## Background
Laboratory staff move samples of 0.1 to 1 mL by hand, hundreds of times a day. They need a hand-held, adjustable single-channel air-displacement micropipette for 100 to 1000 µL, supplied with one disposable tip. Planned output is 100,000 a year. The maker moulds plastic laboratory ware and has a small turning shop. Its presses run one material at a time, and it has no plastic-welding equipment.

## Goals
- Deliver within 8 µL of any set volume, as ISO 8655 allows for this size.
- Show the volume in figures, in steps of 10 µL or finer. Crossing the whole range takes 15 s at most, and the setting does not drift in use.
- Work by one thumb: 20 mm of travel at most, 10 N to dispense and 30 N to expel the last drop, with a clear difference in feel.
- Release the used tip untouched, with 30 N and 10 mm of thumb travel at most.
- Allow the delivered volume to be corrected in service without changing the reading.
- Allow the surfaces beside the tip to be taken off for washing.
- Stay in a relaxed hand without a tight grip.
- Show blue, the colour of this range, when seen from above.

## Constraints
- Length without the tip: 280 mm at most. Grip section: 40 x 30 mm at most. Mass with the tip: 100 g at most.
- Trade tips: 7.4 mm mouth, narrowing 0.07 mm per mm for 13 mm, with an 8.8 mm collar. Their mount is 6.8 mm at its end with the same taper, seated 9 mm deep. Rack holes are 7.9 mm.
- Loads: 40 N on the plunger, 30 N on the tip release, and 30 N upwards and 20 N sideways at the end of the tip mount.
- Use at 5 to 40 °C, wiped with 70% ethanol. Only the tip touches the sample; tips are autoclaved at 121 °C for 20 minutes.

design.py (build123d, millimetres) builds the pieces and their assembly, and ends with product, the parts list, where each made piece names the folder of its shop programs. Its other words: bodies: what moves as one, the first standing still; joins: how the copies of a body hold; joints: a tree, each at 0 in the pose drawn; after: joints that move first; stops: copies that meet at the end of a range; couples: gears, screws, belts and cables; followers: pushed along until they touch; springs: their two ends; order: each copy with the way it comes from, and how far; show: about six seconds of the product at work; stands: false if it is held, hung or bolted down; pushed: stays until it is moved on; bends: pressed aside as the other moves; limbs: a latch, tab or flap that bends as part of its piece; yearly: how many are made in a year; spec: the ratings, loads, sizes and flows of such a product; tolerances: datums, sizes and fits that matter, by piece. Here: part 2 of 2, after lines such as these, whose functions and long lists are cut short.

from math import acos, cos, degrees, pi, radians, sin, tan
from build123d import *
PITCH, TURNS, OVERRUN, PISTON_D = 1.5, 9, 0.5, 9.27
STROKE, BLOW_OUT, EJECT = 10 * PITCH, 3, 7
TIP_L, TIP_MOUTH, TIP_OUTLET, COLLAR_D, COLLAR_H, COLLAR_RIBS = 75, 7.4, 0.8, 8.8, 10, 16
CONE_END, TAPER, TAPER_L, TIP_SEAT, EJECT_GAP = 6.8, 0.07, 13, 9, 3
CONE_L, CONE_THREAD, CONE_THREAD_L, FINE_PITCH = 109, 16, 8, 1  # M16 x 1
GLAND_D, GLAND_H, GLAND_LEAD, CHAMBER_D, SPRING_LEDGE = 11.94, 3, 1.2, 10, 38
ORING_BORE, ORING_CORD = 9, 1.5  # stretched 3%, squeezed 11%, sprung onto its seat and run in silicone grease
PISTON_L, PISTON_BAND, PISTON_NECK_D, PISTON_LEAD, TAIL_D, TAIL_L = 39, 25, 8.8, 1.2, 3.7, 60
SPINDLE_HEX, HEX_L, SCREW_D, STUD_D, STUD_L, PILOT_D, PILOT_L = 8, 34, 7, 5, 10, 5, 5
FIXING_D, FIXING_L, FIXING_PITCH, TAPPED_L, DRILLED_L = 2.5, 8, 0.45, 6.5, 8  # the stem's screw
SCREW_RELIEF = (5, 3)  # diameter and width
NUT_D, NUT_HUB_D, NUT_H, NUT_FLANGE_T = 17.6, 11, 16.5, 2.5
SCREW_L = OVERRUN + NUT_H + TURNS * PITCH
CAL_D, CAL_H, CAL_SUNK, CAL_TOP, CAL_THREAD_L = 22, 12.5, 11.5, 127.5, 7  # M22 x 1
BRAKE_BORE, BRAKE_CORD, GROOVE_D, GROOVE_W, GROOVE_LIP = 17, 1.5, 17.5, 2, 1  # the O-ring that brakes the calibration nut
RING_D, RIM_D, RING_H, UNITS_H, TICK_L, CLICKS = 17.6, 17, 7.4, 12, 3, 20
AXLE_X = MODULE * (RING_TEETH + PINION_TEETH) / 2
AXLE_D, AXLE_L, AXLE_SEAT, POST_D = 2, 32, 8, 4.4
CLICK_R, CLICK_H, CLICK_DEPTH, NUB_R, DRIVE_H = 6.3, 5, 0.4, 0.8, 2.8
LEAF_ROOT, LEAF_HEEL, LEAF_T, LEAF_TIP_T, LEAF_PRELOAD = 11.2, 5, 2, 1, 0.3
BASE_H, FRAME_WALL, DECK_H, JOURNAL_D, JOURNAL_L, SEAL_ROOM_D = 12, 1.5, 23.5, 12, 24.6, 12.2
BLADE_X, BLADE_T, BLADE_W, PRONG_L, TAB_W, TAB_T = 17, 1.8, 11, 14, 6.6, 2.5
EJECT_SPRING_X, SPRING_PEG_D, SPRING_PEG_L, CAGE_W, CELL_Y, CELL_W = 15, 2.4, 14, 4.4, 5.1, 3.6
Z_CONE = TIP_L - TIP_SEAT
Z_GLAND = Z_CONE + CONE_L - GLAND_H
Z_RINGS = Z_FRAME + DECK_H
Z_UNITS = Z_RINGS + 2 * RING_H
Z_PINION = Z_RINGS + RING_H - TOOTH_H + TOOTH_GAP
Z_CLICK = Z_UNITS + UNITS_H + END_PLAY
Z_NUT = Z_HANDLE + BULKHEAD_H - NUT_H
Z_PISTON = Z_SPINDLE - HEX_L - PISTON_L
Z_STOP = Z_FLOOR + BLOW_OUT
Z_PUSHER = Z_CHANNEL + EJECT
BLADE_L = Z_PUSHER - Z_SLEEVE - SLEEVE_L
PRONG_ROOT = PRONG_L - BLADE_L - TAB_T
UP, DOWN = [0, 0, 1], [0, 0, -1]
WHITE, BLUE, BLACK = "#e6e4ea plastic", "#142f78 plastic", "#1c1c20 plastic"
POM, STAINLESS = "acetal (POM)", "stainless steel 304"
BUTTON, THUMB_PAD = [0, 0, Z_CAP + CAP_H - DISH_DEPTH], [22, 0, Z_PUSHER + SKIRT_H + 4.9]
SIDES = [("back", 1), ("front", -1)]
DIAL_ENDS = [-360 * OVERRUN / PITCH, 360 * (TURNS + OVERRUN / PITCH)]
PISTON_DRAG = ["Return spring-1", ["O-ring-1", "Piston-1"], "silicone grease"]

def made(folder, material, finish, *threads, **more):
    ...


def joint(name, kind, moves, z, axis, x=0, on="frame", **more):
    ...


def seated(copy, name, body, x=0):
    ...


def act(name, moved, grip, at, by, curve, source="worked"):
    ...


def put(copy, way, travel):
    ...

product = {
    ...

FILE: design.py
    "pieces": {
        "Handle": made("handle", "PC-ABS", WHITE, (False, CAL_D, FINE_PITCH, CAL_TOP - CAL_THREAD_L, CAL_TOP)),
        "Hook insert": made("hook_insert", "PP", BLUE),
        "Window": made("window", "PC", "clear"),
        "Button cap": made("button_cap", "PP", BLUE),
        "Plunger stem": made("plunger_stem", POM, WHITE),
        "Stem screw, thread lock": {"bought": f"ISO4762 M{FIXING_D}x{FIXING_L}", "material": STAINLESS, "finish": "stainless steel"},
        "Spindle": made("spindle", "aluminium 6061-T6", "anodised aluminium", (True, SCREW_D, PITCH, SCREW_RELIEF[1], SCREW_L),
                        (False, FIXING_D, FIXING_PITCH, SCREW_L + STUD_L - TAPPED_L, SCREW_L + STUD_L)),
        "Adjustment nut": made("adjustment_nut", POM, WHITE, (False, SCREW_D, PITCH, 0, NUT_H)),
        "Calibration nut": made("calibration_nut", POM, WHITE, (True, CAL_D, FINE_PITCH, CAL_H - CAL_THREAD_L, CAL_H)),
        "Brake ring": {"bought": f"ORING {BRAKE_BORE}x{BRAKE_CORD}", "material": "rubber FKM"},
        "Stop sleeve": made("stop_sleeve", POM, WHITE),
        "Blow-out spring": made("blow_out_spring", STAINLESS, "stainless steel"),
        "Counter frame": made("counter_frame", "PC-ABS", WHITE, (False, CONE_THREAD, FINE_PITCH, 0, BASE_H - FRAME_WALL)),
        "Digit ring": made("digit_ring", POM, BLACK),
        "Units ring": made("units_ring", POM, BLACK),
        "Pinion": made("pinion", "PA6", BLACK),
        "Pinion axle": {"bought": f"ISO2338 {AXLE_D}x{AXLE_L}", "material": STAINLESS, "finish": "stainless steel"},
        "Click spring": made("click_spring", "PA6", BLACK, flexible=True),  # only its two leaves bend
        "Piston": made("piston", POM, BLACK),
        "Return spring": made("return_spring", STAINLESS, "stainless steel"),
        "O-ring": {"bought": f"ORING {ORING_BORE}x{ORING_CORD}", "material": "rubber FKM"},
        "Seal bush": made("seal_bush", POM, WHITE),
        "Seal spring": made("seal_spring", STAINLESS, "stainless steel"),
        "Tip cone": made("tip_cone", POM, BLACK, (True, CONE_THREAD, FINE_PITCH, CONE_L - CONE_THREAD_L, CONE_L)),
        "Ejector pusher": made("ejector_pusher", POM, BLUE),
        "Ejector spring": made("ejector_spring", STAINLESS, "stainless steel"),
        "Ejector sleeve": made("ejector_sleeve", "PP", WHITE),
        "Tip": made("tip", "PP medical", "clear"),
    },
    "bodies": {
        "frame": ["Handle-1"],
        "nut": ["Adjustment nut-1"],
        "button": ["Spindle-1", "Plunger stem-1", "Stem screw, thread lock-1", "Button cap-1"],
        "piston": ["Piston-1"],
        "stop sleeve": ["Stop sleeve-1"],
        "units": ["Units ring-1"],
        "upper pinion": ["Pinion-2"],
        "tens": ["Digit ring-2"],
        "lower pinion": ["Pinion-1"],
        "hundreds": ["Digit ring-1"],
        "ejector": ["Ejector pusher-1", "Ejector sleeve-1"],
        "tip": ["Tip-1"],
    },
    "joins": [
        ["Hook insert-1", "Handle-1", "snap"],
        ["Window-1", "Handle-1", "snap"],
        ["Counter frame-1", "Handle-1", "snap"],
        ["Button cap-1", "Plunger stem-1", "snap"],
        ["Ejector sleeve-1", "Ejector pusher-1", "snap"],
    ],
    "joints": [
        # Only the thumb holds it down; the return spring lifts it through the piston. Its range shrinks by 1.5 for each turn down
        joint("plunger", "slide", "nut", Z_NUT, DOWN, range=[0, STROKE + BLOW_OUT], holds_by="hand"),
        joint("volume", "screw", "button", Z_NUT, DOWN, on="nut", pitch=PITCH, range=DIAL_ENDS, holds_by=["Click spring-1", "Units ring-1"]),
        joint("piston", "slide", "piston", Z_GLAND, DOWN, range=[-OVERRUN, STROKE + BLOW_OUT]),
        joint("blow-out", "slide", "stop sleeve", Z_STOP, DOWN, range=[0, BLOW_OUT]),
        joint("units", "hinge", "units", Z_UNITS, DOWN),
        joint("upper carry", "hinge", "upper pinion", Z_PINION + RING_H, UP, AXLE_X),
        joint("tens", "hinge", "tens", Z_RINGS + RING_H, DOWN),
        joint("lower carry", "hinge", "lower pinion", Z_PINION, UP, AXLE_X),
        joint("hundreds", "hinge", "hundreds", Z_RINGS, DOWN),
        joint("ejector", "slide", "ejector", Z_PUSHER, DOWN, BLADE_X, range=[0, EJECT]),
        joint("tip", "slide", "tip", TIP_L, DOWN, range=[0, TIP_SEAT + 3], loose=True, holds_by=["Tip-1", "Tip cone-1"]),
    ],
    "stops": [
        {"joint": "plunger", "at": 0, "between": ["Adjustment nut-1", "Handle-1"]},
        {"joint": "plunger", "at": STROKE + BLOW_OUT, "between": ["Plunger stem-1", "Stop sleeve-1"]},
        {"joint": "blow-out", "at": BLOW_OUT, "between": ["Stop sleeve-1", "Handle-1"]},
        {"joint": "blow-out", "at": 0, "between": ["Stop sleeve-1", "Calibration nut-1"]},
        {"joint": "volume", "at": DIAL_ENDS[0], "between": ["Spindle-1", "Adjustment nut-1"]},
        {"joint": "volume", "at": DIAL_ENDS[1], "between": ["Plunger stem-1", "Adjustment nut-1"]},
        {"joint": "ejector", "at": 0, "between": ["back prong", "Counter frame-1"]},
        {"joint": "ejector", "at": EJECT, "between": ["Ejector pusher-1", "Handle-1"]},
    ],
    "couples": [{"follows": "units", "drive": "volume", "ratio": 1, "between": ["Units ring-1", "Spindle-1"]}],  # a sliding hexagon, not gears
    "followers": [
        {"joint": "piston", "between": ["Piston-1", "Spindle-1"], "toward": -1},
        {"joint": "blow-out", "between": ["Stop sleeve-1", "Plunger stem-1"], "toward": -1},
        {"joint": "upper carry", "between": ["Pinion-2", "Units ring-1"], "pushed": True},
        {"joint": "tens", "between": ["Digit ring-2", "Pinion-2"], "pushed": True},
        {"joint": "lower carry", "between": ["Pinion-1", "Digit ring-2"], "pushed": True},
        {"joint": "hundreds", "between": ["Digit ring-1", "Pinion-1"], "pushed": True},
        *[{"joint": f"{name} leaf", "between": [f"{name} leaf", "Units ring-1"], "toward": -1} for name, _ in SIDES],
        {"joint": "tip", "between": ["Tip-1", "Ejector sleeve-1"], "pushed": True},  # once freed it falls off
    ],
    "limbs": [
        *[{"name": f"{name} leaf", "of": "Click spring-1", "box": [[-2, min(4 * side, 9 * side), -1], [LEAF_ROOT - 1, max(4 * side, 9 * side), CLICK_H + 1]],
           "at": [LEAF_ROOT - 1, side * CLICK_R, Z_CLICK + CLICK_H / 2], "axis": [0, 0, -side], "range": [0, 4]} for name, side in SIDES],
        # With the pusher held down the prongs spread and free the sleeve; only without it can they close and free the pusher
        *[{"name": f"{name} prong", "of": "Ejector pusher-1", "box": [[BLADE_X - 1, min(2.3 * side, 7 * side), -BLADE_L - 8], [BLADE_X + 3, max(2.3 * side, 7 * side), PRONG_ROOT]],
           "at": [BLADE_X + BLADE_T / 2, side * (BLADE_W + TAB_W) / 4, Z_PUSHER + PRONG_ROOT], "axis": [side, 0, 0], "range": [0, 3.5], "after": {"ejector": EJECT}} for name, side in SIDES],
    ],
    "bends": [["Click spring-1", "Units ring-1"]],
    "springs": [
        seated("Return spring-1", "return", "piston"),
        seated("Blow-out spring-1", "blow-out", "stop sleeve"),
        seated("Seal spring-1", "seal", "frame"),
        seated("Ejector spring-1", "ejector", "ejector", EJECT_SPRING_X),
    ],
    "order": [
        {"put": ["Handle-1"]},
        {"group": "screw", "steps": [{"put": ["Spindle-1"]}, put("Adjustment nut-1", UP, 40)]},
        put("@screw", DOWN, 130),
        {"group": "counter", "steps": [{"put": ["Counter frame-1"]}, *[put(copy, UP, 35) for copy in (
            "Pinion axle-1", "Digit ring-1", "Pinion-1", "Digit ring-2", "Pinion-2", "Units ring-1", "Click spring-1")]]},
        put("@counter", DOWN, 70),
        # Piston and O-ring go in with silicone grease; the piston's tail keeps the return spring straight while the cone is screwed home
        {"group": "cylinder", "steps": [{"put": ["Tip cone-1"]}, *[put(copy, UP, 75) for copy in (
            "Return spring-1", "O-ring-1", "Seal bush-1", "Piston-1", "Seal spring-1")]]},
        put("@cylinder", DOWN, 70),  # from here on the return spring holds the spindle up
        {"group": "adjuster", "steps": [{"put": ["Calibration nut-1"]}, put("Brake ring-1", DOWN, 5)]},
        *[put(copy, UP, 50) for copy in ("Blow-out spring-1", "Stop sleeve-1", "@adjuster", "Plunger stem-1", "Stem screw, thread lock-1", "Button cap-1")],
        put("Ejector spring-1", UP, 35),
        put("Ejector pusher-1", UP, 135),
        put("Ejector sleeve-1", DOWN, 105),
        put("Window-1", [0, -1, 0], 10),
        put("Hook insert-1", UP, 10),
        put("Tip-1", DOWN, 15),
    ],
    "show": [
        {"move": {"volume": 720}, "seconds": 1.5},
        {"move": {"plunger": STROKE - 2 * PITCH}, "seconds": 0.6},
        {"move": {"plunger": 0}, "seconds": 0.7},
        {"move": {"plunger": STROKE - 2 * PITCH}, "seconds": 0.6},
        {"move": {"plunger": STROKE - 2 * PITCH + BLOW_OUT}, "seconds": 0.4},
        {"move": {"plunger": 0}, "seconds": 0.6},
        {"move": {"ejector": EJECT}, "seconds": 1.5, "steady": True},
        {"move": {"ejector": 0}, "seconds": 0.4},
    ],
    "stands": False,
    "tolerances": {  # the two faces that set the swept volume and the seal's squeeze
        "Piston": {"features": [{"at": [PISTON_D / 2, 0, PISTON_BAND / 2], "size": [-0.01, 0.01], "ra": 0.4}]},
        "Tip cone": {"features": [{"at": [GLAND_D / 2, 0, CONE_L - GLAND_H + ORING_CORD / 2], "size": [-0.07, 0.07]}]},
    },
    "spec": {
        "size": [71, 25.5, 320],
        "grams": 99,
        "mates": [["Tip cone-1", "tip cone 1000"], ["Tip-1", "tip 1000"]],
        "wetted": ["Tip-1"],
        "meets": ["water", "ethanol"],
        "range_c": [5, 40],
        "work": [{"drive": "plunger", "by": "finger", "out": "piston", "travel": STROKE + BLOW_OUT, "newtons": 2},
                 {"drive": "ejector", "by": "finger", "out": "ejector", "travel": EJECT, "newtons": 12}],
        "loads": [{"joint": "plunger", "newtons": 40}, {"joint": "ejector", "newtons": 30},
                  {"on": "Tip cone-1", "newtons": 30, "way": UP, "at": [0, 0, Z_CONE]},
                  {"on": "Tip cone-1", "newtons": 20, "way": [0, 1, 0], "at": [0, 0, Z_CONE]}],
        "flows": [{"of": "air", "bar": 0.05, "in": [3.5, 0, Z_PISTON - STROKE], "out": [0, 0, 2], "bore": TIP_OUTLET}],
        "acts": [
            act("volume dial", "volume", "Button cap-1", BUTTON, [["Click spring-1", "Units ring-1"], ["Spindle-1", "Adjustment nut-1"], "Return spring-1"],
                [[0, 19], [3, 32], [9, 8], [14, -4], [18, 14], [21, 32], [360 * TURNS - 15, 33], [360 * TURNS, 15]]),  # after the first of 180 clicks only their peaks
            act("tip on", "tip", "Tip-1", [0, 0, TIP_L - COLLAR_H / 2], [["Tip-1", "Tip cone-1"]], [[TIP_SEAT + 3, 0], [0.45, 0], [0, 15]], "usual for such tips: 10 to 30 N"),
            act("plunger first stop", "plunger", "Button cap-1", BUTTON, PISTON_DRAG, [[0, 6.6], [STROKE, 7.9]]),
            act("release to fill the tip", "plunger", "Button cap-1", BUTTON, PISTON_DRAG, [[STROKE, -5.1], [0, -3.8]]),
            act("plunger blow-out", "plunger", "Button cap-1", BUTTON, [*PISTON_DRAG, "Blow-out spring-1"],
                [[STROKE - 0.4, 7.9], [STROKE, 7.9], [STROKE + 0.1, 21], [STROKE + BLOW_OUT, 25]]),
            act("tip eject", "ejector", "Ejector pusher-1", THUMB_PAD, ["Ejector spring-1", ["Tip-1", "Tip cone-1"]],
                [[0, 2.3], [EJECT_GAP, 3.2], [EJECT_GAP + 0.1, 18], [EJECT_GAP + 0.6, 3.4], [EJECT, 4.4]]),
        ],
    },
}
